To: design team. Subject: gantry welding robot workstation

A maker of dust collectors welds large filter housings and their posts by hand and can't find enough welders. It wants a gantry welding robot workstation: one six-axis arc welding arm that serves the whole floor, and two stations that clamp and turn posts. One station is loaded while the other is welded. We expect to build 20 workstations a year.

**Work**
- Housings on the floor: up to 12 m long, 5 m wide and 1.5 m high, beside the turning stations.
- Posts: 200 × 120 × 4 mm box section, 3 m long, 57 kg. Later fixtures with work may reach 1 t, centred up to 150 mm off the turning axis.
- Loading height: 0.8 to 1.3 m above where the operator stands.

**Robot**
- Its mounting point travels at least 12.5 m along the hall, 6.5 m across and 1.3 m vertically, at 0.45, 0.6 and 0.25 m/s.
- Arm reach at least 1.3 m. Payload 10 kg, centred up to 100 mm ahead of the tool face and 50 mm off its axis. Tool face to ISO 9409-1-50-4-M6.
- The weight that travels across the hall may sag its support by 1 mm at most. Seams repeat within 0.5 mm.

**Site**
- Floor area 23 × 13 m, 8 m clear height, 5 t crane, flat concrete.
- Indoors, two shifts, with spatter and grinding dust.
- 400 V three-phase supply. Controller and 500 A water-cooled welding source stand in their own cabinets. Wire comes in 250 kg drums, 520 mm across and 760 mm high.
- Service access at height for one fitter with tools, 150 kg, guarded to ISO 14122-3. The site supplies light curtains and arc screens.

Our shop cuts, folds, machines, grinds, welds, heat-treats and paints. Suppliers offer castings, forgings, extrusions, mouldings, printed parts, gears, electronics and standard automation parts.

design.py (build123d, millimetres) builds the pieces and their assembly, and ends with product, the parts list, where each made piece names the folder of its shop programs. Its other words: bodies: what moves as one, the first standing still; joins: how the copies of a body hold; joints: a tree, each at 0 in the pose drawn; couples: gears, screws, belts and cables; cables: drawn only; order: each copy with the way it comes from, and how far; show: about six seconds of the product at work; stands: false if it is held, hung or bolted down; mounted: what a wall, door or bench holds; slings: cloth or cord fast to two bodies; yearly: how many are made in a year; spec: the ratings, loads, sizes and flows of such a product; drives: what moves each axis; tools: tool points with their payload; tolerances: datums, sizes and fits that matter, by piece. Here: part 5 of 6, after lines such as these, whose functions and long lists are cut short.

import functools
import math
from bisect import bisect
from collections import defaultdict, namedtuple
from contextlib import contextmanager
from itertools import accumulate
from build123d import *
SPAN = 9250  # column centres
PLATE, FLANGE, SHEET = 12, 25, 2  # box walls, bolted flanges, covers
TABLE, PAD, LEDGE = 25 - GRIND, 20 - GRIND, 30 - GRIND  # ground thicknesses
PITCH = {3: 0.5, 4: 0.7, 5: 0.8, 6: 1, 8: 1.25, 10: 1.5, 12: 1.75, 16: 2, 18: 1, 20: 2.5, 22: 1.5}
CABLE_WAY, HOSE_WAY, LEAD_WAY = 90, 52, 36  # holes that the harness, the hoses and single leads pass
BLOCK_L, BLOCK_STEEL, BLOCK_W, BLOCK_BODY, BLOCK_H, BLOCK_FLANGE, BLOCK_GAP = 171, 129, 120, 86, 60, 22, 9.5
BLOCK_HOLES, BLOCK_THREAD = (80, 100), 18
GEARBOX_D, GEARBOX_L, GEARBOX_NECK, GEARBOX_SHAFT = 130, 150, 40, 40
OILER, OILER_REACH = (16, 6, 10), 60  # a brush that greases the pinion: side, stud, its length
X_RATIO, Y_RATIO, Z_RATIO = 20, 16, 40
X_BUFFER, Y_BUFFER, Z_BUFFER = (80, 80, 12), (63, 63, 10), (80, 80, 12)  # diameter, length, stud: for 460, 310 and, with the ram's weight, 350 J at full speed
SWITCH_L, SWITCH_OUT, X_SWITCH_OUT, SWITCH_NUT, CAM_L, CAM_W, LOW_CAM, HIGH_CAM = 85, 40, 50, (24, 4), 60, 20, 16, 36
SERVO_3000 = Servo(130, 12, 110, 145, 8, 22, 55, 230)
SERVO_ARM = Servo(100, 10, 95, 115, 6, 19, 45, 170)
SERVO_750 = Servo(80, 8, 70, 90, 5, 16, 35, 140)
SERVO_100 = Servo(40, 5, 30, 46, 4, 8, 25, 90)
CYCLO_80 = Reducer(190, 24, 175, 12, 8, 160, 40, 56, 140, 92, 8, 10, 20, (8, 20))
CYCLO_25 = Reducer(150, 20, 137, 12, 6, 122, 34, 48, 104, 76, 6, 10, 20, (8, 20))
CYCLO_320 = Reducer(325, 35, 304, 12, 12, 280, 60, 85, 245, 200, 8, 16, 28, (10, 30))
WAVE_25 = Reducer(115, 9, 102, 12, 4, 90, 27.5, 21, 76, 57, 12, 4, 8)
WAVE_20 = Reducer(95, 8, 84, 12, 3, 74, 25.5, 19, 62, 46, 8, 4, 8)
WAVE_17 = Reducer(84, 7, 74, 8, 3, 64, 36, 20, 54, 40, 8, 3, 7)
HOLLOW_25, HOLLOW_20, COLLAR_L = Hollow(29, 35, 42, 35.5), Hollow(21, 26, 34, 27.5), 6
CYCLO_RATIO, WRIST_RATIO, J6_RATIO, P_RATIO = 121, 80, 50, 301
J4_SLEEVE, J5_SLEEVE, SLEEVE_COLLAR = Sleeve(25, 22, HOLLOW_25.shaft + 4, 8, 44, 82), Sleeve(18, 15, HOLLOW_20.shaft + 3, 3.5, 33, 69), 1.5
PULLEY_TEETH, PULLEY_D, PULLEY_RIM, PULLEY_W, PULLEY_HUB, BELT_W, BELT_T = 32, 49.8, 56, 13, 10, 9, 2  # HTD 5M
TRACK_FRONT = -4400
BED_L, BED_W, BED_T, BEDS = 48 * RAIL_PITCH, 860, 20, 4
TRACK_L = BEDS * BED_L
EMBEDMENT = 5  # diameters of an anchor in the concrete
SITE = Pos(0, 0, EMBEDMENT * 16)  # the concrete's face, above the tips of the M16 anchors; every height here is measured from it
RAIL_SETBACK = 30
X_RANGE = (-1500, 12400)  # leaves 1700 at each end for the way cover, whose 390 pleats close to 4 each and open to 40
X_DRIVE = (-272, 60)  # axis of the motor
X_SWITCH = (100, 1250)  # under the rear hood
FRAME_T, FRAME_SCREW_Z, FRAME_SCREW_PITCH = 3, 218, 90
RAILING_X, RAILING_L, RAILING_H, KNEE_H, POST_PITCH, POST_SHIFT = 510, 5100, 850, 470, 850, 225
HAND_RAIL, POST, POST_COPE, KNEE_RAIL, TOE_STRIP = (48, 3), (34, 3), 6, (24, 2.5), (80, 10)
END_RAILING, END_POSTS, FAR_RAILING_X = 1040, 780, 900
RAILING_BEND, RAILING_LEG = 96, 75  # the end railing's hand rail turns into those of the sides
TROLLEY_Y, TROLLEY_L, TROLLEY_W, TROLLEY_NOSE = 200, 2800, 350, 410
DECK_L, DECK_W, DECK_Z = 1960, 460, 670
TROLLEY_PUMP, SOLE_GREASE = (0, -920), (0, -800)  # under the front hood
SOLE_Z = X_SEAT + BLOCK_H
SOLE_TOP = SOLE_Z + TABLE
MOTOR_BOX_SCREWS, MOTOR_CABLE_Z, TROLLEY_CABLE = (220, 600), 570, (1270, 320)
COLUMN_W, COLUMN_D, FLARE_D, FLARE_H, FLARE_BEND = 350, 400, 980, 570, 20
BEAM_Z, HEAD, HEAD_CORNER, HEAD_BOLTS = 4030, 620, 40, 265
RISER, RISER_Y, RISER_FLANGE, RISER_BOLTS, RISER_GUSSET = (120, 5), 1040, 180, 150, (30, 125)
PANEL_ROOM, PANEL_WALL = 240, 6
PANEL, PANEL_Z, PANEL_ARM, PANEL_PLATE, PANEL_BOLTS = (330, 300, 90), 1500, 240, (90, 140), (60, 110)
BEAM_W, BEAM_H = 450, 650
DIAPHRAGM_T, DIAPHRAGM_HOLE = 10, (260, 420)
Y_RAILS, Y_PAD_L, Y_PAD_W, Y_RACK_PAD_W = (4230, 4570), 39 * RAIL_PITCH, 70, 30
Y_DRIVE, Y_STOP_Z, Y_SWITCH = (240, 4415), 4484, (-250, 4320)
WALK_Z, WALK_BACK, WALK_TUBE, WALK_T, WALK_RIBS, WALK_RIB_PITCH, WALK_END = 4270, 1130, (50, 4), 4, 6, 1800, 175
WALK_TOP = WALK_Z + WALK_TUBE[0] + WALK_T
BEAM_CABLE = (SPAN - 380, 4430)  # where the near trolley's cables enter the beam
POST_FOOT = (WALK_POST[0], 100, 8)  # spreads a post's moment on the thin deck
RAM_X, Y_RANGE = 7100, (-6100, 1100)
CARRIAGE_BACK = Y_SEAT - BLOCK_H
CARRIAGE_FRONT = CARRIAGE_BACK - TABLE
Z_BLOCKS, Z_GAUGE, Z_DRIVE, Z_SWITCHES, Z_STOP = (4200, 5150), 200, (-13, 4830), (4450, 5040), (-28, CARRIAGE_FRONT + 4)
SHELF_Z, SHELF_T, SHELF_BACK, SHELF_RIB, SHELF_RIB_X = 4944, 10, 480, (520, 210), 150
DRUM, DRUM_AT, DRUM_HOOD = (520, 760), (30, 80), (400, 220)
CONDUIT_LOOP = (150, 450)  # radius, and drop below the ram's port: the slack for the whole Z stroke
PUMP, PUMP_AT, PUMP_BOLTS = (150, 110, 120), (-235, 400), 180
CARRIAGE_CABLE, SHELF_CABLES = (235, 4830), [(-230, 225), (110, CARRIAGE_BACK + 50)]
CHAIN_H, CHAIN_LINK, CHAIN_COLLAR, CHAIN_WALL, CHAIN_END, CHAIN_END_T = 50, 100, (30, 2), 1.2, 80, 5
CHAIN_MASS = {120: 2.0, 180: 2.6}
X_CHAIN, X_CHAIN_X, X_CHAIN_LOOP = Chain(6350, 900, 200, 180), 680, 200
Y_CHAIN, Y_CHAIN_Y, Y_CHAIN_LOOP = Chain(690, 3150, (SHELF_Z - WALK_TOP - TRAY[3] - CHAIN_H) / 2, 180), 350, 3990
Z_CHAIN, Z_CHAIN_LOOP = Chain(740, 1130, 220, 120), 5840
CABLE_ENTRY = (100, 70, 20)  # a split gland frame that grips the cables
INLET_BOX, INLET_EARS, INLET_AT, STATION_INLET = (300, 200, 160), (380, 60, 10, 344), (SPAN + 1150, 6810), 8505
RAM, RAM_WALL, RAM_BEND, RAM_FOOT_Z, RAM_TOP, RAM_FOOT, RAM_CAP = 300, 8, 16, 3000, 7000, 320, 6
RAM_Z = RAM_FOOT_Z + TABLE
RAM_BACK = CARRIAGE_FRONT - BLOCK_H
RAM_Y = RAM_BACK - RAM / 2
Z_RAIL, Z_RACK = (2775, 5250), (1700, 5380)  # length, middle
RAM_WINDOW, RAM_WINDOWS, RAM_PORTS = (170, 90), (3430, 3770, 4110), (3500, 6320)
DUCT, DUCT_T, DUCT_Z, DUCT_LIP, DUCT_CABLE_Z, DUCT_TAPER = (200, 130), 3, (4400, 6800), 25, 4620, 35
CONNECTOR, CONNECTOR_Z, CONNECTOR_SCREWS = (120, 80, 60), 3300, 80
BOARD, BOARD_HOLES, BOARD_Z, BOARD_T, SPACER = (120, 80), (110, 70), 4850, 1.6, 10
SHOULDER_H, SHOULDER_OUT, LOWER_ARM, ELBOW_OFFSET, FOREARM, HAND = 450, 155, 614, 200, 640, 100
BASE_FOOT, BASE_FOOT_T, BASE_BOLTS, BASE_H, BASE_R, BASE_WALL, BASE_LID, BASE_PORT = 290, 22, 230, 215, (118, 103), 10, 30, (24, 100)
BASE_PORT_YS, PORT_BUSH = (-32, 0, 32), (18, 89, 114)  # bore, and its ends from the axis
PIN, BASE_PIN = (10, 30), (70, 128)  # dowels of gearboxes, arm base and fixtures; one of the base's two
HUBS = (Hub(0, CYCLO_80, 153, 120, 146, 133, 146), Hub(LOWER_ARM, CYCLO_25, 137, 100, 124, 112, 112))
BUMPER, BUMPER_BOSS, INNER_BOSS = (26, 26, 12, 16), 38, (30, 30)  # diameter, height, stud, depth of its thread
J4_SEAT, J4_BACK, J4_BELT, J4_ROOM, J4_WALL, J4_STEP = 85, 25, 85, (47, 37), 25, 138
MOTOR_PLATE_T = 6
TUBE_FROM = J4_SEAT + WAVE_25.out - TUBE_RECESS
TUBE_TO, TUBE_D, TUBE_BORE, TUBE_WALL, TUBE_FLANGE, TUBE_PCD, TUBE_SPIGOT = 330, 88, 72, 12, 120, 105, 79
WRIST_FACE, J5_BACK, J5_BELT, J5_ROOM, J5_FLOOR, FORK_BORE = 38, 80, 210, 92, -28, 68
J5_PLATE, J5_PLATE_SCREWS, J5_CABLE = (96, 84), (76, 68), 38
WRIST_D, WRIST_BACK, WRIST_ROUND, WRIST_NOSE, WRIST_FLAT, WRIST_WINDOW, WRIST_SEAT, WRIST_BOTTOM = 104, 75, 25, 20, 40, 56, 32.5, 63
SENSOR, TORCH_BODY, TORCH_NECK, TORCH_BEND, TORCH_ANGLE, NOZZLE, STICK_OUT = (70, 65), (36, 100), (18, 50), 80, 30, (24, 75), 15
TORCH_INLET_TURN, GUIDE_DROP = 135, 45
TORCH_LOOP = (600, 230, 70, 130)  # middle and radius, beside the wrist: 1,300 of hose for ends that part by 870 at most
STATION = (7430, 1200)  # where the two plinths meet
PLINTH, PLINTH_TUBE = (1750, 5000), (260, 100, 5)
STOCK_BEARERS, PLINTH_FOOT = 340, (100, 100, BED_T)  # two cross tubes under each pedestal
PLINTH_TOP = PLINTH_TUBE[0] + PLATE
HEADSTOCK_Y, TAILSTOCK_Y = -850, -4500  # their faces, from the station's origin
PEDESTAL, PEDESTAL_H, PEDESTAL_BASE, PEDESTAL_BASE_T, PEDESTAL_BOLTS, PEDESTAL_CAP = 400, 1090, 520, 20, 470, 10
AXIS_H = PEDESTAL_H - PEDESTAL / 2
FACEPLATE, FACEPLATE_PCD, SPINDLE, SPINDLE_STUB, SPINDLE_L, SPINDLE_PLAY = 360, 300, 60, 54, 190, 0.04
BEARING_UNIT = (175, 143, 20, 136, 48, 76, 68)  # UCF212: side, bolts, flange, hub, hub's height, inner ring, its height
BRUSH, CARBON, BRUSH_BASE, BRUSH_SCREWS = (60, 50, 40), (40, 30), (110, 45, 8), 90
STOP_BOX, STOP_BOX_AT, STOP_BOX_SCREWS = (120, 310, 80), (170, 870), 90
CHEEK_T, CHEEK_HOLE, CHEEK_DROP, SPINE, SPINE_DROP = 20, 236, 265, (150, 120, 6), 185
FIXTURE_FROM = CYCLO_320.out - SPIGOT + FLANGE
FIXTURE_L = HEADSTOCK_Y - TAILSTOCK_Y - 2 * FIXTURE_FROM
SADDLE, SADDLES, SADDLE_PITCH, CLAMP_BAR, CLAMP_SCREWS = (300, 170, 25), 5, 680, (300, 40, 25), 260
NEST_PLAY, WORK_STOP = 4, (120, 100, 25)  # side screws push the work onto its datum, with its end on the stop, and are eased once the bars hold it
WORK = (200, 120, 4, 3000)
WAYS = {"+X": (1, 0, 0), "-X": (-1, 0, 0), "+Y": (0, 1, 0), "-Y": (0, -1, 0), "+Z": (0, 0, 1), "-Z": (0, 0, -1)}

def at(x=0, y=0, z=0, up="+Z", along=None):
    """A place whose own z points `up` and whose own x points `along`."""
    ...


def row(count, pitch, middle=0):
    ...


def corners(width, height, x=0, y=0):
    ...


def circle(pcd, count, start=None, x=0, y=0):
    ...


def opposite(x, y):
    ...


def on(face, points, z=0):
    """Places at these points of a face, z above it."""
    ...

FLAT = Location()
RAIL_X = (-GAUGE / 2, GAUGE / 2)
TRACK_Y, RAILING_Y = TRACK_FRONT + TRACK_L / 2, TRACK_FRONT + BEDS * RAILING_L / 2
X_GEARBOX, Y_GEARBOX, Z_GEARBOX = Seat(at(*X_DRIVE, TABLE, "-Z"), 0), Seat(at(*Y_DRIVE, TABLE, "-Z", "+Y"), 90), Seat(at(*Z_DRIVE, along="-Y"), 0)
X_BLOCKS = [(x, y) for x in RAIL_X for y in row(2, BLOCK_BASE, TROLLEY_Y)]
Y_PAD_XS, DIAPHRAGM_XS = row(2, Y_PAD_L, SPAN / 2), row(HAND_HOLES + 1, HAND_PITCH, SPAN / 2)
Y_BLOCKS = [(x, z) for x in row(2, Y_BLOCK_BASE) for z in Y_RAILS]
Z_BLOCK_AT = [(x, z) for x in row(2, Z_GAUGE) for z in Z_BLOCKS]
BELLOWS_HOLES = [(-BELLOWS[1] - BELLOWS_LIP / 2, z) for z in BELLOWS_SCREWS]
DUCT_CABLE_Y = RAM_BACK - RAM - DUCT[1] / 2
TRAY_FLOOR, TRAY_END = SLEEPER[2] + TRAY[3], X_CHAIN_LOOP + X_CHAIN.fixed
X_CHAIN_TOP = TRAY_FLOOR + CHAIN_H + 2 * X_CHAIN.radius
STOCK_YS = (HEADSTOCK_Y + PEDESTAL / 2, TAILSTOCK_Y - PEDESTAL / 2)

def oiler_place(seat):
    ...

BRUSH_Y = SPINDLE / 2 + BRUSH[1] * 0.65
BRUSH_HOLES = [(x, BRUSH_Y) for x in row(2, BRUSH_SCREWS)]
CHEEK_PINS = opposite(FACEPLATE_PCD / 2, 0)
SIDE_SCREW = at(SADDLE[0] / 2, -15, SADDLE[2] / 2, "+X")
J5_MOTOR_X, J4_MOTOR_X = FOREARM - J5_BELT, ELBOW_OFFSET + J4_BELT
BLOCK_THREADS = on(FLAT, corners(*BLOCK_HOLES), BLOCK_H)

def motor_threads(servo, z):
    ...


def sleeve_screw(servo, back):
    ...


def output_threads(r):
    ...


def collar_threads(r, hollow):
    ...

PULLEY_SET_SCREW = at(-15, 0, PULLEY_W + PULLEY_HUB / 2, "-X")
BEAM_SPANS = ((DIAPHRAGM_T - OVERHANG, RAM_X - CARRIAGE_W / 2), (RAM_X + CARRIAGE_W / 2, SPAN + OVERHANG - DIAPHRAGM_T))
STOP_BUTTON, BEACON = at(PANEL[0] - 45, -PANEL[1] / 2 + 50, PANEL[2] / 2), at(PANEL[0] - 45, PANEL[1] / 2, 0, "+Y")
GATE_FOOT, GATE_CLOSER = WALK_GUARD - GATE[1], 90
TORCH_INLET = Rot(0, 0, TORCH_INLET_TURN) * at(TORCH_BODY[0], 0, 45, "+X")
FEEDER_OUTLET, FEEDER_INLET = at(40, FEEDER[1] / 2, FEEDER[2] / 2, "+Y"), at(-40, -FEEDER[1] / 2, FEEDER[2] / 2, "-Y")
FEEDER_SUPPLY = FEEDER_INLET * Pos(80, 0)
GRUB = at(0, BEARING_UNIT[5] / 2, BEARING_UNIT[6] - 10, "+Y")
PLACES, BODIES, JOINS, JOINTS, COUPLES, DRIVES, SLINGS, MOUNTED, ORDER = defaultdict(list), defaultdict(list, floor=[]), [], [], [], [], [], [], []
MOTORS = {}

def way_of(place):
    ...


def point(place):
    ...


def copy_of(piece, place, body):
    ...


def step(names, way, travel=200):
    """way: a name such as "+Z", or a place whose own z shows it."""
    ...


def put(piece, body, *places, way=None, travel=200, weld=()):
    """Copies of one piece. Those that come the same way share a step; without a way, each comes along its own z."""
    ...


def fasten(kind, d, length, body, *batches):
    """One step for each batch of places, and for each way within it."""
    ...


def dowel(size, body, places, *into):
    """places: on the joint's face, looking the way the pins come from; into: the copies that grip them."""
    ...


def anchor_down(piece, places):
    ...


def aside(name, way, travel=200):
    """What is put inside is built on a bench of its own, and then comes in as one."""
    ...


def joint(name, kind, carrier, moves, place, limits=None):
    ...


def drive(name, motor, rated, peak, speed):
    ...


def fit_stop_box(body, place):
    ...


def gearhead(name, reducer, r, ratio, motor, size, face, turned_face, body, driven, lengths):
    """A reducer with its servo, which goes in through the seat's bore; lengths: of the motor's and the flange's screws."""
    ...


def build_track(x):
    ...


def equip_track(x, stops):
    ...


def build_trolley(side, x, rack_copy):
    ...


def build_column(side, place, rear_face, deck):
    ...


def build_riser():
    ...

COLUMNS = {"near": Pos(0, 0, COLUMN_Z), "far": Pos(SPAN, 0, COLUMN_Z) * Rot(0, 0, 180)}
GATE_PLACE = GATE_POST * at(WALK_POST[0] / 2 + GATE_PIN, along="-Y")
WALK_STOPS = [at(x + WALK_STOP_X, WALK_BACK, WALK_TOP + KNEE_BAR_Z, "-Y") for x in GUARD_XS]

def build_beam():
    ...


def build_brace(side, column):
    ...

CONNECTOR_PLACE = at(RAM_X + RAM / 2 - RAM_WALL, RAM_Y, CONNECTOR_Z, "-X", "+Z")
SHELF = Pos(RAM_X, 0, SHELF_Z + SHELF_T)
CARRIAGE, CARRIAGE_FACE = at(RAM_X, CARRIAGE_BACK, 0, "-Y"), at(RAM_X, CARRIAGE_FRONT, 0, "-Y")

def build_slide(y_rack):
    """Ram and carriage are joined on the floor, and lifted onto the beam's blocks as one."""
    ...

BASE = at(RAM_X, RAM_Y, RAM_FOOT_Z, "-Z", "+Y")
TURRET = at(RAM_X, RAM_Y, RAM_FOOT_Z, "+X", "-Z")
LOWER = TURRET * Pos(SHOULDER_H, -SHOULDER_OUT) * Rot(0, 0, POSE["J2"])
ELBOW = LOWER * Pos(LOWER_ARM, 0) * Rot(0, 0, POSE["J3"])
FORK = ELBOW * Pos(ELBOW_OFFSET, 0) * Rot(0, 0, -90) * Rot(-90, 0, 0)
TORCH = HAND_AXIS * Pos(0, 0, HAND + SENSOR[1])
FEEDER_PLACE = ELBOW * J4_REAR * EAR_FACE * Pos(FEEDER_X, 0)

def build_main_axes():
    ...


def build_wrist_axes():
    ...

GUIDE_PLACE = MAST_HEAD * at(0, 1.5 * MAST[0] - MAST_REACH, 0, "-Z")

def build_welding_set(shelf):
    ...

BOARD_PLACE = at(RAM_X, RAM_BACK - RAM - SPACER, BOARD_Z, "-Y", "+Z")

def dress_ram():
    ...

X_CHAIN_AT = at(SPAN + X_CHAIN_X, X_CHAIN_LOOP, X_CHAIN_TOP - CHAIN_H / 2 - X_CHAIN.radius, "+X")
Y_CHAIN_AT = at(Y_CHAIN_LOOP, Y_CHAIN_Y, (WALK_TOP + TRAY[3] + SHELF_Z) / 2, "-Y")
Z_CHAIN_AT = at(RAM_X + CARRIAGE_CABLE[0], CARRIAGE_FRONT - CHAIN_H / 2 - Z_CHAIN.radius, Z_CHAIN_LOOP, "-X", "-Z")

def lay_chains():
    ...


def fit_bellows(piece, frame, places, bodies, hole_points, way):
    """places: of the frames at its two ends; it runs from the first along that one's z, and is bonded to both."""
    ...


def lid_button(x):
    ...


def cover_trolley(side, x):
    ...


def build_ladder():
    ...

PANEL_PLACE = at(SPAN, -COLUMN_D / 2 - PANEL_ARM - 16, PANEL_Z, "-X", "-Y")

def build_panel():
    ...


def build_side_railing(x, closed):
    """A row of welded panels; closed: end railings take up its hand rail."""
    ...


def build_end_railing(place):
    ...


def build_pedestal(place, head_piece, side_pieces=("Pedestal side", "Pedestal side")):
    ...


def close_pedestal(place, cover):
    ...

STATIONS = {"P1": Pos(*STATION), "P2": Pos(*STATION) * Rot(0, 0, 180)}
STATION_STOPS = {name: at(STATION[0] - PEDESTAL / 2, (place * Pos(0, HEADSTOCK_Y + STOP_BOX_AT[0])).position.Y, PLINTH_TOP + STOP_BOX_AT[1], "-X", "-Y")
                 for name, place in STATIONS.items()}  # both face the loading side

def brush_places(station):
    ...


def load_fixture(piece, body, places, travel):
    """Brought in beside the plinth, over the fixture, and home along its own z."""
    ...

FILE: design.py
def build_station(name, place):
    body, height, width = f"fixture {name}", PLINTH_TUBE[0] / 2, PLINTH_TUBE[1]
    head, tail = place * Pos(0, HEADSTOCK_Y, PLINTH_TOP), place * Pos(0, TAILSTOCK_Y, PLINTH_TOP) * Rot(0, 0, 180)
    face, tail_face = head * at(0, 0, AXIS_H, "-Y"), tail * at(0, 0, AXIS_H, "-Y")
    out = FIXTURE_FROM
    with aside(f"{name} plinth", "+Z"):
        sides = put("Plinth side", "floor", *[place * at(x, 0, height, "-Y", "+Z") for x in row(2, PLINTH[0] - width)], way="+Z")
        bearers = [-width / 2, sum(STOCK_YS) / 2, *(y for middle in STOCK_YS for y in row(2, STOCK_BEARERS, middle))]
        crosses = put("Plinth cross", "floor", *[place * at(width - PLINTH[0] / 2, y, height, "+X", "+Z") for y in bearers], way="+Z", travel=300, weld=sides)
        put("Plinth top", "floor", place * Pos(0, 0, 2 * height), weld=sides + crosses)
        feet = [[place * Pos(x, y) for y in STOCK_YS] for x in row(2, PLINTH[0] + PLINTH_FOOT[0])]
        for tube, pair in zip(sides, feet):
            MOUNTED.extend([tube, *put("Plinth foot", "floor", *pair, way="-Z", weld=[tube])])
    anchor_down("Bed anchor", [foot * Pos(0, 0, PLINTH_FOOT[2]) for pair in feet for foot in pair])
    with aside(f"{name} headstock", "+Z"):
        put("Faceplate guard", "floor", face, weld=build_pedestal(head, "Headstock plate", ("Pedestal box side", "Pedestal side")[::1 if name == "P1" else -1]))
        motor = gearhead(name, "Positioner cycloid", CYCLO_320, P_RATIO, "Servo 3 kW", SERVO_3000, face, face, "floor", body, (25, 55))
        disc = put("Head faceplate", body, face * Pos(0, 0, out - FLANGE))
        fasten("Cap screw", 16, 45, body, on(face, circle(CYCLO_320.out_pcd, CYCLO_320.out_n), out))
        dowel(PIN, body, on(face, CHEEK_PINS, out), *disc)
        fit_stop_box("floor", STATION_STOPS[name])
    close_pedestal(head, "Headstock cover")
    saddles, work_from = row(SADDLES, SADDLE_PITCH, out + FIXTURE_L / 2), out + (FIXTURE_L - WORK[3]) / 2
    with aside(body, face, 40):
        spine = put("Fixture spine", body, face * Pos(0, -SPINE_DROP, out + CHEEK_T))
        for end in (face, tail_face):
            put("Fixture cheek", body, end * Pos(0, 0, out), way=end * at(up="-Z"), weld=spine)
        put("Fixture saddle", body, *[face * Pos(0, 0, z - SADDLE[2] / 2) for z in saddles], way="+Z", weld=spine)
        put("Work stop", body, face * Pos(0, 0, work_from - WORK_STOP[2]), way="+Z", weld=spine)
    with aside(f"{name} tailstock", face):
        build_pedestal(tail, "Tailstock plate")
        step([copy_of("Tail bearing housing", tail_face, "floor"), copy_of("Tail bearing ring", tail_face, body)], tail_face)
        fasten("Hex bolt", 16, 40, "floor", on(tail_face, corners(BEARING_UNIT[1], BEARING_UNIT[1]), BEARING_UNIT[2]))
        with aside(f"{name} spindle", tail_face):
            disc = put("Tail faceplate", body, tail_face * Pos(0, 0, out - FLANGE), weld=put("Tail spindle", body, tail_face * Pos(0, 0, out - SPINDLE_L)))
            dowel(PIN, body, on(tail_face, CHEEK_PINS, out), *disc)
        fasten("Set screw", 10, 8, body, [tail_face * GRUB])
        # the return cable meets the spindle only through the insulated brushes, so no welding current passes a bearing; saddles, cheek, faceplate and track are masked from paint
        for brush in brush_places(place):
            step([copy_of("Brush insulator", brush, "floor"), copy_of("Earth brush", brush, "floor")], brush, 70)
            fasten("Cap screw", 6, 20, "floor", on(brush, BRUSH_HOLES, BRUSH_BASE[2]))
    close_pedestal(tail, "Tailstock cover")
    for end in (face, tail_face):
        load_fixture("Hex bolt M16x40", body, on(end, circle(FACEPLATE_PCD, 4), out + CHEEK_T), 45)
    load_fixture("Workpiece", body, [face * Pos(0, 0, work_from)], 0)
    load_fixture("Hex bolt M12x60", body, [face * at((WORK[0] + NEST_PLAY) / 2 + 60, SIDE_SCREW.position.Y, z, "+X") for z in saddles], 65)
    bars = [face * at(0, WORK[1] / 2, z, "+Y") for z in saddles]
    put("Clamp bar", body, *bars)
    load_fixture("Hex bolt M12x60", body, [bar * Pos(x, 0, CLAMP_BAR[2]) for bar in bars for x in row(2, CLAMP_SCREWS)], 0)
    joint(name, "hinge", "floor", body, face, (-180, 180))
    drive(name, motor, 2300, 6000, 42)


def build_workstation():
    tracks = {"near": 0, "far": SPAN}
    stops = {side: build_track(x) for side, x in tracks.items()}
    joint("X", "slide", "floor", "portal", at(0, TROLLEY_Y, SOLE_Z, "+Y"), X_RANGE)
    for side, x in tracks.items():
        deck = build_trolley(side, x, equip_track(x, stops[side]))
        build_column(side, COLUMNS[side], "Column face" if side == "near" else "Column panel face", deck)
    build_riser()
    y_rack = build_beam()
    for side, column in COLUMNS.items():
        build_brace(side, column)
    shelf = build_slide(y_rack)
    dowel(PIN, "ram", on(BASE, opposite(*BASE_PIN)), "Ram foot-1")
    with aside("arm", "-Z"):
        build_main_axes()
        build_wrist_axes()
    fasten("Cap screw", 16, 45, "ram", on(BASE, corners(BASE_BOLTS, BASE_BOLTS), BASE_FOOT_T))
    build_welding_set(shelf)
    dress_ram()
    lay_chains()
    for (start, end), piece, bodies in zip(BEAM_SPANS, ("Long bellows", "Short bellows"), (("portal", "carriage"), ("carriage", "portal"))):
        fit_bellows(piece, "Bellows frame", (at(start, 0, 0, "+X"), at(end - FRAME_T, 0, 0, "+X")), bodies, BELLOWS_HOLES, "-Y")
    for side, x in tracks.items():
        cover_trolley(side, x)
    build_ladder()
    build_panel()
    for x, closed in ((-RAILING_X, True), (RAILING_X, True), (SPAN - RAILING_X, False), (SPAN + FAR_RAILING_X, False)):
        build_side_railing(x, closed)
    for turn in (0, 180):
        build_end_railing(Pos(0, RAILING_Y) * Rot(0, 0, turn) * Pos(0, TRACK_FRONT - RAILING_Y - RAILING_BEND - RAILING_LEG))
    for name, place in STATIONS.items():
        build_station(name, place)


build_workstation()

# ================================================================ cables
# The controller and the welder stand in cabinets of their own; their cables end at the two inlet boxes.
# Rails
#   3 x 400 V, 16 A mains feeds the controller's DC link and its twelve servo channels; the two contacts of any stop button, or of the gate, drop their contactors and all brakes.
#   Breakers and fuses of every rail sit in the cabinets.  Each power cable's fourth core earths its motor, and the trunk's earth pole the ram and the arm.
#   24 V, 20 A from the controller: twelve brakes (0.3 to 0.9 A each), three grease pumps 1.3 A each, panel and beacon 0.6 A, limit switches, junction board 1 A.
#   5 V, 0.2 A from each servo channel: its absolute encoder.
#   Welder: 500 A at 40 V, out and back on 120 mm2.  A gas hose and two water hoses run beside the cable to the feeder; the torch's hose is water cooled.
#   The wire is live, and runs in an insulating conduit from the drum's hood to the feeder.
# Loads, each on a channel or input of its own
#   X near, X far, Z, P1, P2 (3 kW, 27 A peak) and Y (2 kW, 18 A peak): 4 x 2.5 mm2 with a brake pair, and an encoder cable, from the inlet box to the motor.
#   J1, J2 (2 kW), J3 (750 W), J4 to J6 (400 to 100 W): the arm trunk to the connector in the ram, and from there a power and brake lead and an encoder lead each.
#   The wrist's leads get their plug housings after they are threaded.
#   Five limit switches, three grease pumps and the stop buttons on both motor boxes: one lead each.  Panel, its stop button and the beacon: the panel cable.
#   Each station's box (stop, release, reset): a lead from the inlet box.  The walkway's two boxes and its gate switch: one lead, from each to the next.
#   The controller's safety inputs also take the site's light curtain at each station; a positioner turns only after its box has released it.
#   Feeder (24 V, 4 A from the welder): a lead of its own.  Gas valve and collision sensor: control cable, junction board, valve lead, sensor lead.
#   Welding return: an earth cable to each tailstock's two brushes.
CABLES = []
POWER_D, SIGNAL_D, ARM_POWER_D, ARM_SIGNAL_D, CONTROL_D, TRUNK_D = 12, 6, 5, 3, 8, 22
WELD_D, LINK_D, MEDIA_D, HOSE_D, CONDUIT_D, GREASE_D = 22, 16, 9, 26, 10, 4
POWER_LANES = {"Y": (23, -15), "Z": (23, -3), "X near": (33.5, -9), "X far": (33.5, 3)}  # seats in the section of the harness
SIGNAL_LANES = iter([(u, 18.5) for u in row(10, -6.5)] + [(u, 12) for u in row(5, 6.5, 12)])
TRUNK_LANE, CONTROL_LANE, PANEL_LANE = (5.5, -10.5), (1, 4.5), (11, 4.5)
# welding cable, feeder lead, gas and water: diameter, seat in the harness, seat in the loop to the feeder
WELD_LINES = [(WELD_D, (-28, -3), (-8, 0)), (SIGNAL_D, (-20, 11), (0, 14)), *((MEDIA_D, (-12, v - 5), (8, v)) for v in row(3, 9.5))]


def gates(body, *places, frame=FLAT):
    """Points that a cable passes, heading along each place's own z."""
    return [(body, frame * place) for place in places]


def lane(route, seat):
    return [(body, place * Pos(*seat)) for body, place in route]


def cable(d, route, finish="black rubber"):
    CABLES.append({"d": d, "finish": finish, "through": [[body, point(SITE * place), way_of(place)] for body, place in route]})


def through_chain(chain, place, fixed, moving):
    bend = [Rot(0, 0, -turn) * at(0, -chain.radius, 0, "-X", "+Z") for turn in range(0, 181, 45)]
    return gates(fixed, Pos(chain.fixed, 0) * bend[0], *bend[:3], frame=place) + gates(moving, *bend[3:], Pos(chain.moving, 0) * bend[-1], frame=place)


def socket(motor, encoder):
    """How far a motor's power or encoder socket stands out, where it lies along the motor, and half its width."""
    size = MOTORS[motor][2]
    reach, z, half = (share * size.flange for share in ((0.55, -0.13, 0.1) if encoder else (0.7, 0.2, 0.15)))
    return reach, z - 0.78 * size.length, half


def plug(motor, encoder):
    """The end of a lead, which meets its socket from outside."""
    (body, place, _), (reach, z, _) = MOTORS[motor], socket(motor, encoder)
    return gates(body, at(0, reach, z, "-Y"), frame=place)


def j6_plug(encoder):
    """From the J5 sleeve half round the motor, to an angled plug under the lid."""
    (body, place, size), (reach, z, half) = MOTORS["J6"], socket("J6", encoder)
    ring = (size.flange + WAVE_17.body) / 4
    turns = [Rot(0, 0, turn) * at(ring + 1, 0, share * z, "+Y") for turn, share in ((-60, 0.1), (0, 0.55))]
    return gates(body, *turns, at(half, max(reach - 4, size.flange / 2), z, "-X"), frame=place)


def to_x_motor(x):
    return gates("portal", at(x - TROLLEY_W / 2, X_DRIVE[1], MOTOR_CABLE_Z, "-X"), at(x + X_DRIVE[0], X_DRIVE[1] - 160, MOTOR_CABLE_Z - 40, "-Z", "+Y"))


def to_x_switch(x):
    return gates("portal", at(x + X_SWITCH[0], X_SWITCH[1], SOLE_TOP + 90, "-Z"), at(x + X_SWITCH[0], X_SWITCH[1], SOLE_Z + SWITCH_L - X_SWITCH_OUT, "-Z"))


BULKHEAD_AT = FLARE_D / 2 - FLANGE, (DECK_Z + SOLE_TOP) / 2
ON_WALKWAY, RAM_FRONT = WALK_TOP + CHAIN_H / 2, RAM_BACK - RAM
TO_TROLLEY = (gates("floor", *[at(INLET_AT[0] - x, INLET_AT[1], TRAY_FLOOR + CHAIN_H / 2, "-X", "-Y") for x in (INLET_BOX[1] / 2 + CABLE_ENTRY[2], 260)])
              + through_chain(X_CHAIN, X_CHAIN_AT, "floor", "portal")
              + gates("portal", at(SPAN + X_CHAIN_X - 220, TROLLEY_CABLE[0], X_CHAIN_TOP - 60, "-X", "+Y"), at(SPAN + TROLLEY_W / 2, *TROLLEY_CABLE, "-X", "+Y")))
TO_FAR_MOTOR = TO_TROLLEY + gates("portal", at(SPAN, RISER_Y, BULKHEAD_AT[1] - 60, "-Y", "-X"), at(SPAN, *BULKHEAD_AT, "-Y", "-X"))
TO_WALKWAY = TO_TROLLEY + gates("portal", at(SPAN, RISER_Y, DECK_Z, "+Z", "+Y"), at(SPAN, RISER_Y, WALK_TOP, "+Z", "+Y"), at(SPAN - 150, RISER_Y - 20, WALK_TOP + 150, "-X", "+Y"))
IN_BEAM, OFF_CHAIN = BEAM_Z + (BEAM_H - DIAPHRAGM_HOLE[1] + CHAIN_H) / 2, SHELF_Z - CHAIN_H / 2
TO_NEAR_TROLLEY = TO_WALKWAY + gates("portal", at(BEAM_CABLE[0], BEAM_W / 2, BEAM_CABLE[1], "-Y", "-X"), at(DIAPHRAGM_XS[-1], 60, BEAM_CABLE[1] - 30, "-X"),
                                     at(DIAPHRAGM_XS[-2], 0, IN_BEAM, "-X"), at(DIAPHRAGM_XS[0], 0, IN_BEAM, "-X"), *[at(0, 0, z, "-Z", "+Y") for z in (BEAM_Z + PLATE + 20, DECK_Z)])
TO_CARRIAGE = (TO_WALKWAY + gates("portal", at(SPAN - 560, 2 * Y_CHAIN_Y, WALK_TOP + 90, "-Y", "+Z"), at(SPAN - 900, Y_CHAIN_Y, ON_WALKWAY, "-X", "-Y"))
               + through_chain(Y_CHAIN, Y_CHAIN_AT, "portal", "carriage"))
UNDER_SHELF = TO_CARRIAGE + gates("carriage", at(RAM_X + CARRIAGE_CABLE[0], Y_CHAIN_Y - 150, OFF_CHAIN, "-Y", "-X"))
THROUGH_CARRIAGE = UNDER_SHELF + gates("carriage", at(RAM_X + CARRIAGE_CABLE[0], CARRIAGE_BACK, CARRIAGE_CABLE[1], "-Y", "-X"))
TO_RAM_COVER = (THROUGH_CARRIAGE + gates("carriage", at(RAM_X + CARRIAGE_CABLE[0], CARRIAGE_FRONT - 90, CARRIAGE_CABLE[1] + 110, "+Z", "-X"))
                + through_chain(Z_CHAIN, Z_CHAIN_AT, "carriage", "ram") + gates("ram", *[at(RAM_X + x / 2, DUCT_CABLE_Y, DUCT_CABLE_Z, "-X", "+Z") for x in (RAM, DUCT[0])]))
INTO_RAM = gates("ram", at(RAM_X, RAM_FRONT, DUCT_CABLE_Z - CABLE_WAY, "+Y", "+Z"), at(RAM_X, RAM_Y, DUCT_CABLE_Z - 3 * CABLE_WAY, "-Z", "+Y"))

def lay_gantry_leads():
    y_motor = gates("carriage", at(RAM_X + Y_DRIVE[0] + 150, CARRIAGE_FRONT - 270, CARRIAGE_CABLE[1] - 150, "-Z", "+Y"))
    z_motor = gates("carriage", at(RAM_X + 135, Y_CHAIN_Y - 120, OFF_CHAIN, "-Y", "-X"), at(RAM_X + 145, 100, Z_DRIVE[1] + 30, "-Y", "-X"))
    for motor, route in (("X far", TO_FAR_MOTOR + to_x_motor(SPAN)), ("X near", TO_NEAR_TROLLEY + to_x_motor(0)), ("Y", THROUGH_CARRIAGE + y_motor), ("Z", TO_CARRIAGE + z_motor)):
        cable(POWER_D, lane(route, POWER_LANES[motor]) + plug(motor, False), "orange rubber")
        cable(SIGNAL_D, lane(route, next(SIGNAL_LANES)) + plug(motor, True), "green rubber")
    behind, crossing, front, back = SWITCH_L - SWITCH_OUT, Y_RAILS[1] + 70, Pos(RAM_X, CARRIAGE_FRONT), Pos(RAM_X, CARRIAGE_BACK)
    y_switch = gates("carriage", at(CARRIAGE_CABLE[0], -45, crossing + 100, "-Z"), at(RAM / 2 + 15, -10, crossing, "-X"), at(-RAM / 2 - 15, -10, crossing, "-X"),
                     at(Y_SWITCH[0], -60, Y_SWITCH[1] + 80, "-Z"), at(Y_SWITCH[0], TABLE - behind, Y_SWITCH[1], "+Y"), frame=front)
    under_rib = gates("carriage", at(CARRIAGE_CABLE[0] - 20, 250, BEAM_Z + BEAM_H + 30, "-Y"), at(SHELF_RIB_X, 90, BEAM_Z + BEAM_H + 27, "-X"), frame=back)
    down, up = [at(100, 10, z, "-Z") for z in row(2, -100, Y_RAILS[1])], [at(SHELF_CABLES[1][0], SHELF_CABLES[1][1] - CARRIAGE_BACK, z) for z in (CARRIAGE_CABLE[1], SHELF_Z)]
    z_switches = [under_rib + gates("carriage", *way, at(Z_DRIVE[0] + 40, 50, z, "-X"), at(Z_DRIVE[0], behind - TABLE, z, "-Y"), frame=back) for way, z in zip((down, up), Z_SWITCHES)]
    pump = gates("carriage", at(100, Y_CHAIN_Y - 60, -35, "-Y"), *[at(x, SHELF_CABLES[0][1] + 10, -45, "-X") for x in (40, -SHELF_RIB_X)], at(*SHELF_CABLES[0], -SHELF_T),
                 at(*SHELF_CABLES[0], 20), at(PUMP_AT[0], PUMP_AT[1] - PUMP[1] / 2, 100, "+Y"), frame=SHELF)
    for route, end in ((TO_TROLLEY, to_x_switch(SPAN)), (TO_NEAR_TROLLEY + gates("portal", at(0, *BULKHEAD_AT, "+Y")), to_x_switch(0)),
                       (THROUGH_CARRIAGE, y_switch), (UNDER_SHELF, z_switches[0]), (UNDER_SHELF, z_switches[1]), (TO_CARRIAGE, pump)):
        cable(SIGNAL_D, lane(route, next(SIGNAL_LANES)) + end)
    for x, route in ((SPAN, TO_FAR_MOTOR), (0, TO_NEAR_TROLLEY)):
        cable(SIGNAL_D, lane(route + to_x_motor(x)[:1], next(SIGNAL_LANES)) + gates("portal", lid_button(x) * Pos(0, 0, -15)))
        cable(SIGNAL_D, lane(route, next(SIGNAL_LANES)) + gates("portal", at(x, -BULKHEAD_AT[0], BULKHEAD_AT[1], "-Y"), at(x, TROLLEY_PUMP[1] + PUMP[1] / 2, SOLE_TOP + 100, "-Y")))
    cable(CONTROL_D, lane(TO_FAR_MOTOR + gates("portal", at(SPAN, 0, DECK_Z, "+Z", "-X")), PANEL_LANE) + gates("portal", at(SPAN, PLATE - COLUMN_D / 2, PANEL_Z, "-Y"), PANEL_PLACE * at(up="+X")))
    for part in (STOP_BUTTON, BEACON):
        cable(SIGNAL_D, gates("portal", at(PANEL_ROOM, 0.7 * part.position.Y, -PANEL[2] / 5, "+X"), part * Pos(0, 0, -15), frame=PANEL_PLACE))


def lay_walkway_leads():
    def on_deck(*xs):
        return gates("portal", *[at(x, WALK_BACK - POST_FOOT[1] - SIGNAL_D, WALK_TOP + SIGNAL_D / 2, "-X") for x in xs])

    route = lane(TO_WALKWAY, next(SIGNAL_LANES)) + on_deck(SPAN - 600)
    for box in WALK_STOPS[::-1]:
        inlet, outlet = gates("portal", at(25, -STOP_BOX[1] / 2, 60, "+Y"), at(-25, -STOP_BOX[1] / 2, 60, "-Y"), frame=box)
        cable(SIGNAL_D, [*route, *on_deck(box.position.X + 200), inlet])
        route = [outlet, *on_deck(box.position.X - 200)]
    cable(SIGNAL_D, route + gates("portal", GATE_PLACE * Pos(0, 0, GATE_FOOT - GATE_CLOSER)))


def lay_arm_leads():
    def from_connector(port):
        return gates("ram", CONNECTOR_PLACE * at(-CONNECTOR[0] / 2, port / 2, CONNECTOR[2] / 2, "-X"), at(RAM_X + port, RAM_Y + 72, RAM_Z, "-Z"))

    def out_of_base(port):
        """Through its bush, and on into a hanging loop that lets J1 turn."""
        side = math.copysign(1, port)
        return (from_connector(port) + gates("ram", *[at(x, port, BASE_PORT[1], "+X") for x in (PORT_BUSH[1], PORT_BUSH[2] + 6)], at(BASE_R[0] + 90, port, BASE_PORT[1] + 120), frame=BASE)
                + gates("turret", TURRET * at(SHOULDER_H + 110, 170, side * 150, "+Z" if side > 0 else "-Z", "-X")))

    shoulder, elbow = HUBS
    to_elbow = (out_of_base(BASE_PORT_YS[2]) + gates("lower arm", at(-70, 110, shoulder.face + 70, "-Y"), at(0, 0, shoulder.face, "-Z"), at(70, 0, 118, "+X"), at(LOWER_ARM / 2, -6, 118, "+X"),
                                        at(LOWER_ARM - 70, 0, 112, "+X"), at(LOWER_ARM, 0, elbow.face, "+Z"), frame=LOWER)
                + gates("elbow", at(10, 80, elbow.face + 45, "+Y"), at(70, 160, 60, "-Z"), frame=ELBOW))
    to_fork = to_elbow + gates("elbow", at(ELBOW_OFFSET - 50, 100, 0, "+X", "+Z"), at(ELBOW_OFFSET, MOTOR_PLATE_T + 5 - J4_BACK, 0, "-Y"), frame=ELBOW) + gates(
        "forearm", at(TUBE_FROM + TUBE_WALL, 0, 0, "+X"), at(TUBE_TO + 20, 0, 0, "+X"), frame=FORK)
    round_motor = gates("forearm", *[Pos(J5_MOTOR_X, 0) * Rot(0, turn, 0) * at(0, 0, J5_ROOM / 2 - 4, "+X") for turn in (0, 45)],
                        at(J5_MOTOR_X + J5_CABLE, 30, 0, "+Y"), at(J5_MOTOR_X + J5_CABLE, J5_BACK + MOTOR_PLATE_T, 0, "+Y"),
                        at(FOREARM - 25, J5_BACK + 37, 0, "+X"), at(FOREARM, J5_BACK + 20, 0, "-Y"), at(FOREARM, WRIST_SEAT - SLEEVE_COLLAR, 0, "-Y"), frame=FORK)
    seats = zip(circle(9, 4), circle(12.6, 4, 0))
    for motor, route, tail in (("J3", to_elbow, gates("elbow", ELBOW * at(20, 130, -80, "-Z"))), ("J4", to_elbow, gates("elbow", ELBOW * at(ELBOW_OFFSET, 150, -70, "+X"))),
                               ("J5", to_fork, []), ("J6", to_fork, round_motor)):
        for encoder, seat in enumerate(next(seats)):
            ends = j6_plug(encoder) if motor == "J6" else plug(motor, encoder)
            cable(ARM_SIGNAL_D if encoder or motor == "J6" else ARM_POWER_D, lane(route, seat) + lane(tail, (4.5 * encoder - 1.5, 0)) + ends)
    for motor, route in (("J1", from_connector(0)), ("J2", out_of_base(BASE_PORT_YS[0]))):
        for encoder, d in enumerate((CONTROL_D, SIGNAL_D)):
            cable(d, lane(route, (8 * encoder - 4, 0)) + plug(motor, encoder))
    cable(TRUNK_D, lane(TO_RAM_COVER + INTO_RAM, TRUNK_LANE) + gates("ram", CONNECTOR_PLACE * at(CONNECTOR[0] / 2, 0, CONNECTOR[2] / 2, "-X")))


def lay_welding_leads():
    rear, side = RAM_BACK + 100, RAM_X - RAM / 2
    dress = (gates("ram", at(side + RAM_WALL, RAM_Y - 40, RAM_PORTS[0], "-X"), at(side - 80, RAM_BACK - 60, RAM_PORTS[0] - 250, "-Z", "+Y"), at(side - 40, RAM_BACK - 30, RAM_FOOT_Z - 60, "-Z", "+Y"),
                   at(side - 10, rear, RAM_FOOT_Z - 380, "+Y", "+Z"), at(side - 20, rear + 90, RAM_FOOT_Z - 230, "+Z", "-Y"), at(side - 60, rear, RAM_FOOT_Z - 90, "-Y", "-Z"))
             + gates("turret", TURRET * at(SHOULDER_H + 100, 60, -270, "+X")) + gates("elbow", FEEDER_PLACE * FEEDER_SUPPLY * at(110, 0, 190, "-X", "+Y")))
    supply, terminals = gates("elbow", FEEDER_PLACE * FEEDER_SUPPLY * at(0, 0, 25, "-Z")), [BOARD_PLACE * at(8 - BOARD[0] / 2, y, BOARD_T + 5, "+X") for y in row(2, BOARD[1] / 2)]
    for d, in_harness, in_loop in WELD_LINES:
        cable(d, lane(TO_RAM_COVER + INTO_RAM, in_harness) + lane(dress + supply, in_loop))
    cable(CONTROL_D, lane(TO_RAM_COVER, CONTROL_LANE) + gates("ram", terminals[0]))
    cable(CONTROL_D, gates("ram", terminals[1] * at(up="-Z")) + lane(INTO_RAM, CONTROL_LANE) + lane(dress + supply, (17, 0)))
    r = TORCH_LOOP[3]
    torch = (gates("elbow", FEEDER_PLACE * FEEDER_OUTLET * Pos(0, 0, 25))
             + gates("forearm", at(0, -40, -r, "+X"), at(r, 0, 0, "+Z", "+Y"), at(0, 60, r, "-X"), at(-r - 50, -10, r - 40, "-Y", "-X"), frame=FORK * Pos(*TORCH_LOOP[:3])))
    cable(HOSE_D, torch + gates("hand", TORCH * TORCH_INLET * at(0, 0, 110, "-Z"), TORCH * TORCH_INLET * at(up="-Z")))
    cable(ARM_SIGNAL_D, lane(torch, (16, 0)) + gates("hand", *[at(SENSOR[0] / 2 + out, 0, out / 3 - SENSOR[1] / 2, "-X") for out in (90, 0)], frame=TORCH * Rot(0, 0, TORCH_INLET_TURN)))
    hood, ring = SHELF * Pos(*DRUM_AT, DRUM[1] + DRUM_HOOD[1]), GUIDE_PLACE * at(0, 0, GUIDE_DROP, "-X")
    bend, low, y = CONDUIT_LOOP[0], RAM_PORTS[1] - CONDUIT_LOOP[1], RAM_Y - 40
    loop = (gates("carriage", hood, ring, at(side - 3 * bend, y + 60, RAM_PORTS[1], "-Z"))
            + gates("ram", at(side - 3 * bend, y, low + bend, "-Z"), at(side - 2 * bend, y, low, "+X"), at(side - bend, y, low + bend), at(side - bend, y, RAM_PORTS[1] - bend), at(side - 3, y, RAM_PORTS[1], "+X")))
    inside = gates("ram", at(side + RAM_WALL + 2, RAM_Y - 40, RAM_PORTS[1], "+X"), *[at(RAM_X, RAM_Y - 60, z, "-Z") for z in (RAM_PORTS[1] - 160, RAM_PORTS[0] + 160)])
    cable(CONDUIT_D, loop + inside + lane(dress[:1], (-1, -16.5)) + gates("ram", at(side - 150, RAM_Y, RAM_PORTS[0] - 200, "-Z"), at(side - 170, RAM_Y + 150, RAM_FOOT_Z - 200, "-Z"))
          + gates("elbow", FEEDER_PLACE * FEEDER_INLET * at(0, 0, 380, "+X"), FEEDER_PLACE * FEEDER_INLET * at(0, 0, 25, "-Z")), "grey rubber")


def grease_line(*route):
    cable(GREASE_D, sum(route, []), "white plastic")


def to_oiler(body, place, seat):
    return gates(body, place * oiler_place(seat) * at(-OILER[0] / 2, 0, 12, "+X"))


def lay_carriage_grease():
    """One line from the pump to each block and each pinion's oiler."""
    (hole_x, hole_y), middle = SHELF_CABLES[0], Pos(RAM_X, 0)
    outlet = gates("carriage", at(hole_x, PUMP_AT[1] - PUMP[1] / 2, 60, "-Y"), at(hole_x, hole_y, 3, "-Z"), at(hole_x, hole_y, -SHELF_T - 3, "-Z"), at(-SHELF_RIB_X, hole_y - 40, -95, "+X", "+Z"), frame=SHELF)
    seats, behind, before = iter(circle(20, 10)), CARRIAGE_BACK + 12, CARRIAGE_FRONT - 14

    def down_the_back(x, level):
        return lane(outlet, next(seats)) + gates("carriage", at(x, hole_y - 150, SHELF_Z - 25, "-Y"), at(x, behind + 90, SHELF_Z - 25, "-Y"), at(x, behind, SHELF_Z - 160, "-Z"),
                                                 at(x, behind, level + 50, "-Z"), frame=middle)

    def across_the_front(u, x, up):
        across = CARRIAGE_CABLE[1] - 130 + u
        through = gates("carriage", at(80, hole_y - 50, CARRIAGE_CABLE[1], "+X", "-Y"), *[at(CARRIAGE_CABLE[0], y, CARRIAGE_CABLE[1], "-Y", "-X") for y in (hole_y - 200, CARRIAGE_FRONT - 5)], frame=middle)
        return (lane(outlet, next(seats)) + lane(through, (u, 27))
                + gates("carriage", at(CARRIAGE_CABLE[0] - 10, before - 20, across + 50, "-Z"), at(RAM / 2 + 5, before, across, "-X"), at(x + 40, before, across, "-X"),
                        at(x, before, across + up * 40, "+Z" if up > 0 else "-Z"), frame=middle))

    for x, z in Y_BLOCKS:
        side, level = math.copysign(1, x), z - 25
        grease_line(down_the_back(side * (120 + 6 * Y_RAILS.index(z)), level), gates("carriage", middle * at(x - side * BLOCK_L / 2, behind, level, "+X" if side > 0 else "-X")))
    grease_line(down_the_back(114, Y_DRIVE[1]), to_oiler("carriage", CARRIAGE, Y_GEARBOX))
    *lanes, last = row(5, 5)
    for u, (x, z) in zip(lanes, Z_BLOCK_AT):
        up = math.copysign(1, z - CARRIAGE_CABLE[1])
        grease_line(across_the_front(u, x, up), gates("carriage", middle * at(x, before, z - up * BLOCK_L / 2, "+Z" if up > 0 else "-Z")))
    over = gates("carriage", at(60, before, Z_DRIVE[1] + OILER_REACH), at(25, before, Z_DRIVE[1] + OILER_REACH + 45, "-X"), frame=middle)
    grease_line(across_the_front(last, 60, 1), over, to_oiler("carriage", CARRIAGE, Z_GEARBOX))


def lay_trolley_grease(x):
    sole, seats, level = Pos(x, 0, SOLE_Z), iter(circle(14, 5)), -12
    outlet = gates("portal", at(0, TROLLEY_PUMP[1] + PUMP[1] / 2, TABLE + 60, "+Y"), at(*SOLE_GREASE, TABLE + 3, "-Z"), at(*SOLE_GREASE, -3, "-Z"), frame=sole)

    def beside_rail(rail, *ys):
        way = "+Y" if ys[-1] > SOLE_GREASE[1] else "-Y"
        return gates("portal", *[at(rail - math.copysign(35, rail), y, level, way) for y in (SOLE_GREASE[1] + 100 * WAYS[way][1], *ys)], frame=sole)

    for rail, y in X_BLOCKS:
        grease_line(lane(outlet, next(seats)), beside_rail(rail, y - math.copysign(BLOCK_L / 2, y)))
    round_snout = gates("portal", at(0, -75, level, "-X"), at(-OILER_REACH - 28, -25, level, "+Y"), frame=sole * Pos(*X_DRIVE))
    grease_line(lane(outlet, next(seats)), beside_rail(RAIL_X[0] + 6, X_DRIVE[1] - 180), round_snout, to_oiler("portal", sole, X_GEARBOX))


def lay_station_leads():
    top = PLINTH_TOP + PEDESTAL_BASE_T
    for (name, place), side in zip(STATIONS.items(), (-1, 1)):
        start = gates("floor", at(STATION_INLET, STATION[1] + 24 * side, INLET_BOX[2] + CABLE_ENTRY[2]), at(STATION[0] + PLINTH[0] / 2, STATION[1] + 40 * side, PLINTH_TOP + 30, "-X", "+Z"))
        into_head = gates("floor", at(0, HEADSTOCK_Y + PEDESTAL, top + 40, "-Y"), at(130, HEADSTOCK_Y + PEDESTAL - 130, PLINTH_TOP + AXIS_H),
                          at(60, HEADSTOCK_Y + PEDESTAL - 150, PLINTH_TOP + AXIS_H + 150, "-X"), frame=place)
        for encoder, (d, finish) in enumerate(((POWER_D, "orange rubber"), (SIGNAL_D, "green rubber"))):
            cable(d, lane(start + into_head, (0, 12 * encoder)) + plug(name, encoder), finish)
        beside = -side * (PEDESTAL_BASE / 2 + 60)
        upper, lower = (brush * Pos(0, BRUSH_Y, BRUSH_BASE[2] + BRUSH[2]) for brush in brush_places(place))
        to_tail = gates("floor", *[at(beside, y, PLINTH_TOP + WELD_D / 2, "-Y") for y in (HEADSTOCK_Y, TAILSTOCK_Y - PEDESTAL)], at(beside / 2, TAILSTOCK_Y - PEDESTAL - 160, top + 20, "-X" if beside > 0 else "+X"),
                        at(0, TAILSTOCK_Y - PEDESTAL, top + 40, "+Y"), at(0, TAILSTOCK_Y - PEDESTAL / 2 - 40, top + AXIS_H - 200), frame=place)
        cable(WELD_D, lane(start, (0, -18)) + to_tail + gates("floor", upper * at(14, up="-Z")))
        cable(LINK_D, gates("floor", upper * at(-16), upper * at(-16, -BRUSH_Y, BRUSH_Y, "-Y"), lower * at(16, up="-Z")))
        cable(SIGNAL_D, lane(start + into_head[:1], (0, 20)) + gates("floor", STATION_STOPS[name] * Pos(0, 0, -50), STATION_STOPS[name]))


lay_gantry_leads()
lay_walkway_leads()
lay_arm_leads()
lay_welding_leads()
lay_carriage_grease()
lay_trolley_grease(0)
lay_trolley_grease(SPAN)
lay_station_leads()

# ================================================================ pieces
BLUE, YELLOW, ARM_BLUE, GREY, BLACK, STEEL = "#0a6fd6 paint", "#f2c014 paint", "#0f5cbf paint", "grey paint", "black paint", "mild steel S235"
MADE = {
    (STEEL, "dark grey paint"): ["Bed plate", "Bed splice", "Rack ledge", "Rail ledge", "Bed end", "Bed stop", "High cam", "Low cam", "Carriage plate", "Carriage shelf", "Shelf rib", "Drum chock",
                                 "Carriage edge rib", "Carriage cross rib", "Carriage stop", "Carriage striker", "Bellows end", "Outrigger"],
    (STEEL, BLUE): ["Trolley sole", "Trolley side", "Trolley bulkhead", "Trolley end", "Trolley deck", "Column outer side", "Column inner side", "Column face", "Column panel face",
                    "Column foot", "Column head", "Column gusset", "Brace", "Brace plate", "Riser", "Riser foot", "Riser head", "Panel arm", "Panel plate", "Chain arm",
                    "Chain arm plate", "Beam near floor", "Beam far floor", "Beam diaphragm", "Beam end", "Beam web", "Beam cable web", "Beam roof", "Beam seat", "Beam rail pad", "Beam rack pad",
                    "Beam stop", "Walkway pad", "Walkway end rib", "Walkway rib", "Walkway edge", "Walkway near deck", "Walkway far deck", "Ram back", "Ram shell", "Ram side", "Ram foot", "Ram cap", "Ram striker", "Plinth side",
                    "Plinth cross", "Plinth foot", "Pedestal base", "Pedestal side", "Pedestal box side", "Pedestal front", "Pedestal cap", "Headstock plate", "Tailstock plate",
                    "Hood cleat", "Riser gusset", "Chain rest", "Rest bracket"],
    (STEEL, YELLOW): ["Toe strip", "Railing post", "Knee rail", "Hand rail", "End toe strip", "End knee rail", "End hand rail", "Ladder stringer", "Ladder rung", "Cage hoop",
                      "Cage strap", "Skirt hoop", "Skirt strap", "Ladder lug", "Ladder stay", "Ladder tie", "Mast", "Mast foot", "Mast jib", "Mast stay", "Mast strut",
                      "Chain bracket", "Ram strap", "Ram clip", "Feeder plate", "Faceplate guard", "Post foot", "Guard post", "Gate post", "Guard rail", "End guard rail", "Knee bar",
                      "End knee bar", "Toe board", "End toe board"],
    (STEEL, "#2f9fd0 paint"): ["Fixture spine", "Fixture cheek", "Fixture saddle", "Work stop"],
    (STEEL, GREY): ["Plinth top", "Head faceplate", "Tail faceplate", "Tail spindle"],
    (STEEL, BLACK): ["Track cover frame", "Bellows frame"],
    (STEEL, "zinc steel"): ["Clamp bar", "Wrist motor plate", "J1 stop ring", "J2 stop ring", "J3 stop ring"],
    (STEEL, "#e8541c paint"): ["Chain tray", "Tray sleeper", "Chain glide"],
    ("steel DC01", YELLOW): ["Hood skin", "Hood cheek", "Motor box", "Motor box lid", "Ram cover", "Harness cover", "Harness cover floor", "Ram cover lid", "Headstock cover", "Pinion guard"],
    ("steel DC01", BLUE): ["Tailstock cover"],
    ("cast iron", ARM_BLUE): ["Arm base"],
    ("aluminium A356", ARM_BLUE): ["Turret", "Lower arm", "Elbow", "Wrist fork"],
    ("aluminium 6061-T6", ARM_BLUE): ["Forearm tube", "Wrist housing"],
    ("aluminium 6061-T6", "aluminium"): ["Forearm sleeve", "Wrist sleeve"],
    ("aluminium 5052-H32", ARM_BLUE): ["Shoulder cap", "Elbow cap", "Wrist lid"],
    ("PA12", ARM_BLUE): ["Belt cover"],
    ("steel C45", "blackened steel"): ["Tool flange"],
    ("FR4", "green plastic"): ["Junction board"],
}
PIECES = {name: {"folder": name.lower().replace(" ", "_"), "material": material, "finish": finish} for (material, finish), names in MADE.items() for name in names}
PIECES["Headstock cover"]["folder"] = PIECES["Tailstock cover"]["folder"] = "pedestal_cover"
STANDARDS = {"Cap screw": "ISO4762", "Hex bolt": "ISO4017", "Button screw": "ISO7380", "Set screw": "ISO4026", "Nut": "ISO4032", "Washer": "ISO7089", "Dowel": "ISO2338"}
PIECES |= {name: {"bought": f"{STANDARDS[kind]} {size}"} for name in PLACES for kind, _, size in [name.rpartition(" ")] if kind in STANDARDS}


def threads(places, d, depth, male=False):
    return [{"male": male, "d": d, "pitch": PITCH[d], "from": point(place), "to": point(place * Pos(0, 0, -depth))} for place in places]


def buy(name, sold_as, material, finish, grams, tapped=(), **more):
    PIECES[name] = {"bought": sold_as, "material": material, "finish": finish, "grams": round(grams), **({"threads": list(tapped)} if tapped else {}), **more}


def buy_servo(name, watts, torque, brake, grams):
    sold_as = f"AC servo motor {watts} W, {torque} N m, 3000 rpm, with 24 V spring brake {brake} N m and absolute encoder"
    buy(f"{name} stator", sold_as, "aluminium", BLACK, 0.72 * grams)
    buy(f"{name} rotor", sold_as, "alloy steel", "bright steel", 0.25 * grams)
    buy(f"{name} encoder", sold_as, "aluminium", "#c4c8cc paint", 0.03 * grams)


def buy_reducer(name, sold_as, r, grams, case_threads=(), input_threads=()):
    buy(f"{name} case", sold_as, "alloy steel", "grey steel", grams[0], case_threads)
    buy(f"{name} output", sold_as, "bearing steel", "bright steel", grams[1], threads(output_threads(r), r.out_screw, r.out_thread))
    buy(f"{name} input", sold_as, "alloy steel", "bright steel", grams[2], input_threads)


def sleeve_thread(servo, back):
    return threads([sleeve_screw(servo, back)], servo.screw, servo.screw)


GUIDE_SET, RACK_SET = "profile rail and carriage 45, long flanged, 94 kN, rail in matched lengths", "rack and pinion set, module 3, 24 teeth, hardened and ground"
buy("Guide block", GUIDE_SET, "bearing steel", "ground steel", 3700, threads(BLOCK_THREADS, 12, BLOCK_THREAD))
buy("Pinion", RACK_SET, "alloy steel", "bright steel", 700)
for axis, rail_length, rack_length, ratio in (("X", TRACK_L - 2 * RAIL_SETBACK, TRACK_L - 2 * RAIL_SETBACK, X_RATIO), ("Y", 2 * Y_PAD_L, 2 * Y_PAD_L, Y_RATIO), ("Z", Z_RAIL[0], Z_RACK[0], Z_RATIO)):
    buy(f"{axis} rail", GUIDE_SET, "bearing steel", "ground steel", 10.4 * rail_length)
    buy(f"{axis} rack", RACK_SET, "alloy steel", "blackened steel", 5.9 * rack_length)
    gearbox_name = f"planetary gearbox 140 for rack drives, {ratio} to 1, 600 N m, 1000 N m peak, 25 kN radial"
    buy(f"{axis} gearbox housing", gearbox_name, "alloy steel", "grey steel", 13500, threads(motor_threads(SERVO_3000, -GEARBOX_L), 8, 16))
    buy(f"{axis} gearbox output", gearbox_name, "alloy steel", "bright steel", 3300)
    buy(f"{axis} gearbox input", gearbox_name, "alloy steel", "bright steel", 500, sleeve_thread(SERVO_3000, GEARBOX_L))
for motor_data in (("Servo 3 kW", 3000, 9.6, 16, 13000), ("Servo 2 kW", 2000, 6.4, 12, 10000), ("Arm servo 2 kW", 2000, 6.4, 8, 6500), ("Servo 750 W", 750, 2.4, 3.2, 2900),
                   ("Servo 400 W", 400, 1.27, 1.5, 1800), ("Servo 200 W", 200, 0.64, 1.3, 1400), ("Servo 100 W", 100, 0.32, 0.35, 600)):
    buy_servo(*motor_data)
for reducer_name, sold_name, reducer_size, motor_size, mass in (
        ("Large cycloid", f"cycloidal reducer 80 with motor flange, {CYCLO_RATIO} to 1, 784 N m", CYCLO_80, SERVO_ARM, (7500, 5300, 340)),
        ("Small cycloid", f"cycloidal reducer 25 with motor flange, {CYCLO_RATIO} to 1, 245 N m", CYCLO_25, SERVO_750, (3900, 2600, 210)),
        ("Positioner cycloid", f"cycloidal reducer 320 with motor flange, {P_RATIO} to 1, 3136 N m", CYCLO_320, SERVO_3000, (32000, 23000, 850)),
        ("J6 reducer", f"strain wave reducer, gearhead 17, {J6_RATIO} to 1, 16 N m", WAVE_17, SERVO_100, (800, 270, 70))):
    buy_reducer(reducer_name, sold_name, reducer_size, mass, threads(motor_threads(motor_size, -reducer_size.back), motor_size.screw, 2 * motor_size.screw + 2),
                sleeve_thread(motor_size, reducer_size.back))
for axis, frame_size, rating, reducer_size, shaft_size, mass, centres in (("J4", 25, 63, WAVE_25, HOLLOW_25, (1430, 470, 150), J4_BELT), ("J5", 20, 34, WAVE_20, HOLLOW_20, (940, 290, 90), J5_BELT)):
    buy_reducer(f"{axis} reducer", f"strain wave reducer size {frame_size} with hollow shaft {shaft_size.bore}, {WRIST_RATIO} to 1, {rating} N m", reducer_size, mass,
                input_threads=threads(collar_threads(reducer_size, shaft_size), 3, 5))
    buy(f"{axis} pulley", f"timing pulley HTD 5M, {PULLEY_TEETH} teeth, 9 mm belt, bore {shaft_size.bore - 2}, six holes", "aluminium", "aluminium", 45)
    buy(f"{axis} belt", f"timing belt HTD 5M, 5 mm pitch, 9 wide, endless, {2 * centres + 5 * PULLEY_TEETH} long", "rubber", "black rubber", 0.024 * (2 * centres + 5 * PULLEY_TEETH))
buy("Motor pulley", f"timing pulley HTD 5M, {PULLEY_TEETH} teeth, 9 mm belt, bore 14 with keyway", "aluminium", "aluminium", 75, threads([PULLEY_SET_SCREW], 4, 8))
buy("Bed anchor", "wedge anchor for concrete, M16, with nut and washer", "steel", "zinc steel", 230, threads([FLAT], 16, BED_T + EMBEDMENT * 16, True), hosted=True)
buy("Floor anchor", "wedge anchor for concrete, M12, with nut and washer", "steel", "zinc steel", 95, threads([FLAT], 12, TOE_STRIP[1] + EMBEDMENT * 12, True), hosted=True)
for buffer_name, buffer_size, mass in (("Track", X_BUFFER, 400), ("Beam", Y_BUFFER, 220), ("Ram", Z_BUFFER, 400)):
    buy(f"{buffer_name} buffer", "polyurethane buffer {} x {}, stud M{}".format(*buffer_size), "rubber", "black rubber", mass, threads([FLAT], buffer_size[2], 2 * buffer_size[2], True))
buy("Switch nut", "lock nut M18 x 1, 24 across flats", "brass", "nickel", 8, threads([Pos(0, 0, SWITCH_NUT[1])], 18, SWITCH_NUT[1]))
buy("Arm bumper", "steel stop pin {} x {} in a polyurethane buffer sleeve, stud M{}".format(*BUMPER), "steel", "black rubber", 75, threads([FLAT], BUMPER[2], BUMPER[3] - 1, True))
buy("Limit switch", "inductive limit switch M18, 24 V, 8 mm range, with M12 plug", "brass", "nickel", 70, threads([Pos(0, 0, SWITCH_L - 5)], 18, SWITCH_L - 5, True))
for cover_name in ("Front track cover", "Rear track cover"):
    buy(cover_name, "pleated way cover 800 x 172, spark-resistant, with gliding stiffeners, 15.7 m open, 1.56 m closed", "fabric", "#6f7377 fabric", 33000, flexible=True)
for cover_name in ("Long bellows", "Short bellows"):
    buy(cover_name, "pleated way cover 580 x 106, spark-resistant, with gliding stiffeners, 8.7 m open, 1.08 m closed", "fabric", "#26282b fabric", 14000, flexible=True)
for axis, chain_size in (("X", X_CHAIN), ("Y", Y_CHAIN), ("Z", Z_CHAIN)):
    chain_length = round(chain_size.fixed + chain_size.moving + math.pi * chain_size.radius, -2)
    buy(f"{axis} cable chain", f"closed cable chain {chain_size.width} x {CHAIN_H}, radius {chain_size.radius:.0f}, {chain_length:.0f} long", "PA6", "black plastic",
        CHAIN_MASS[chain_size.width] * chain_length, flexible=True)
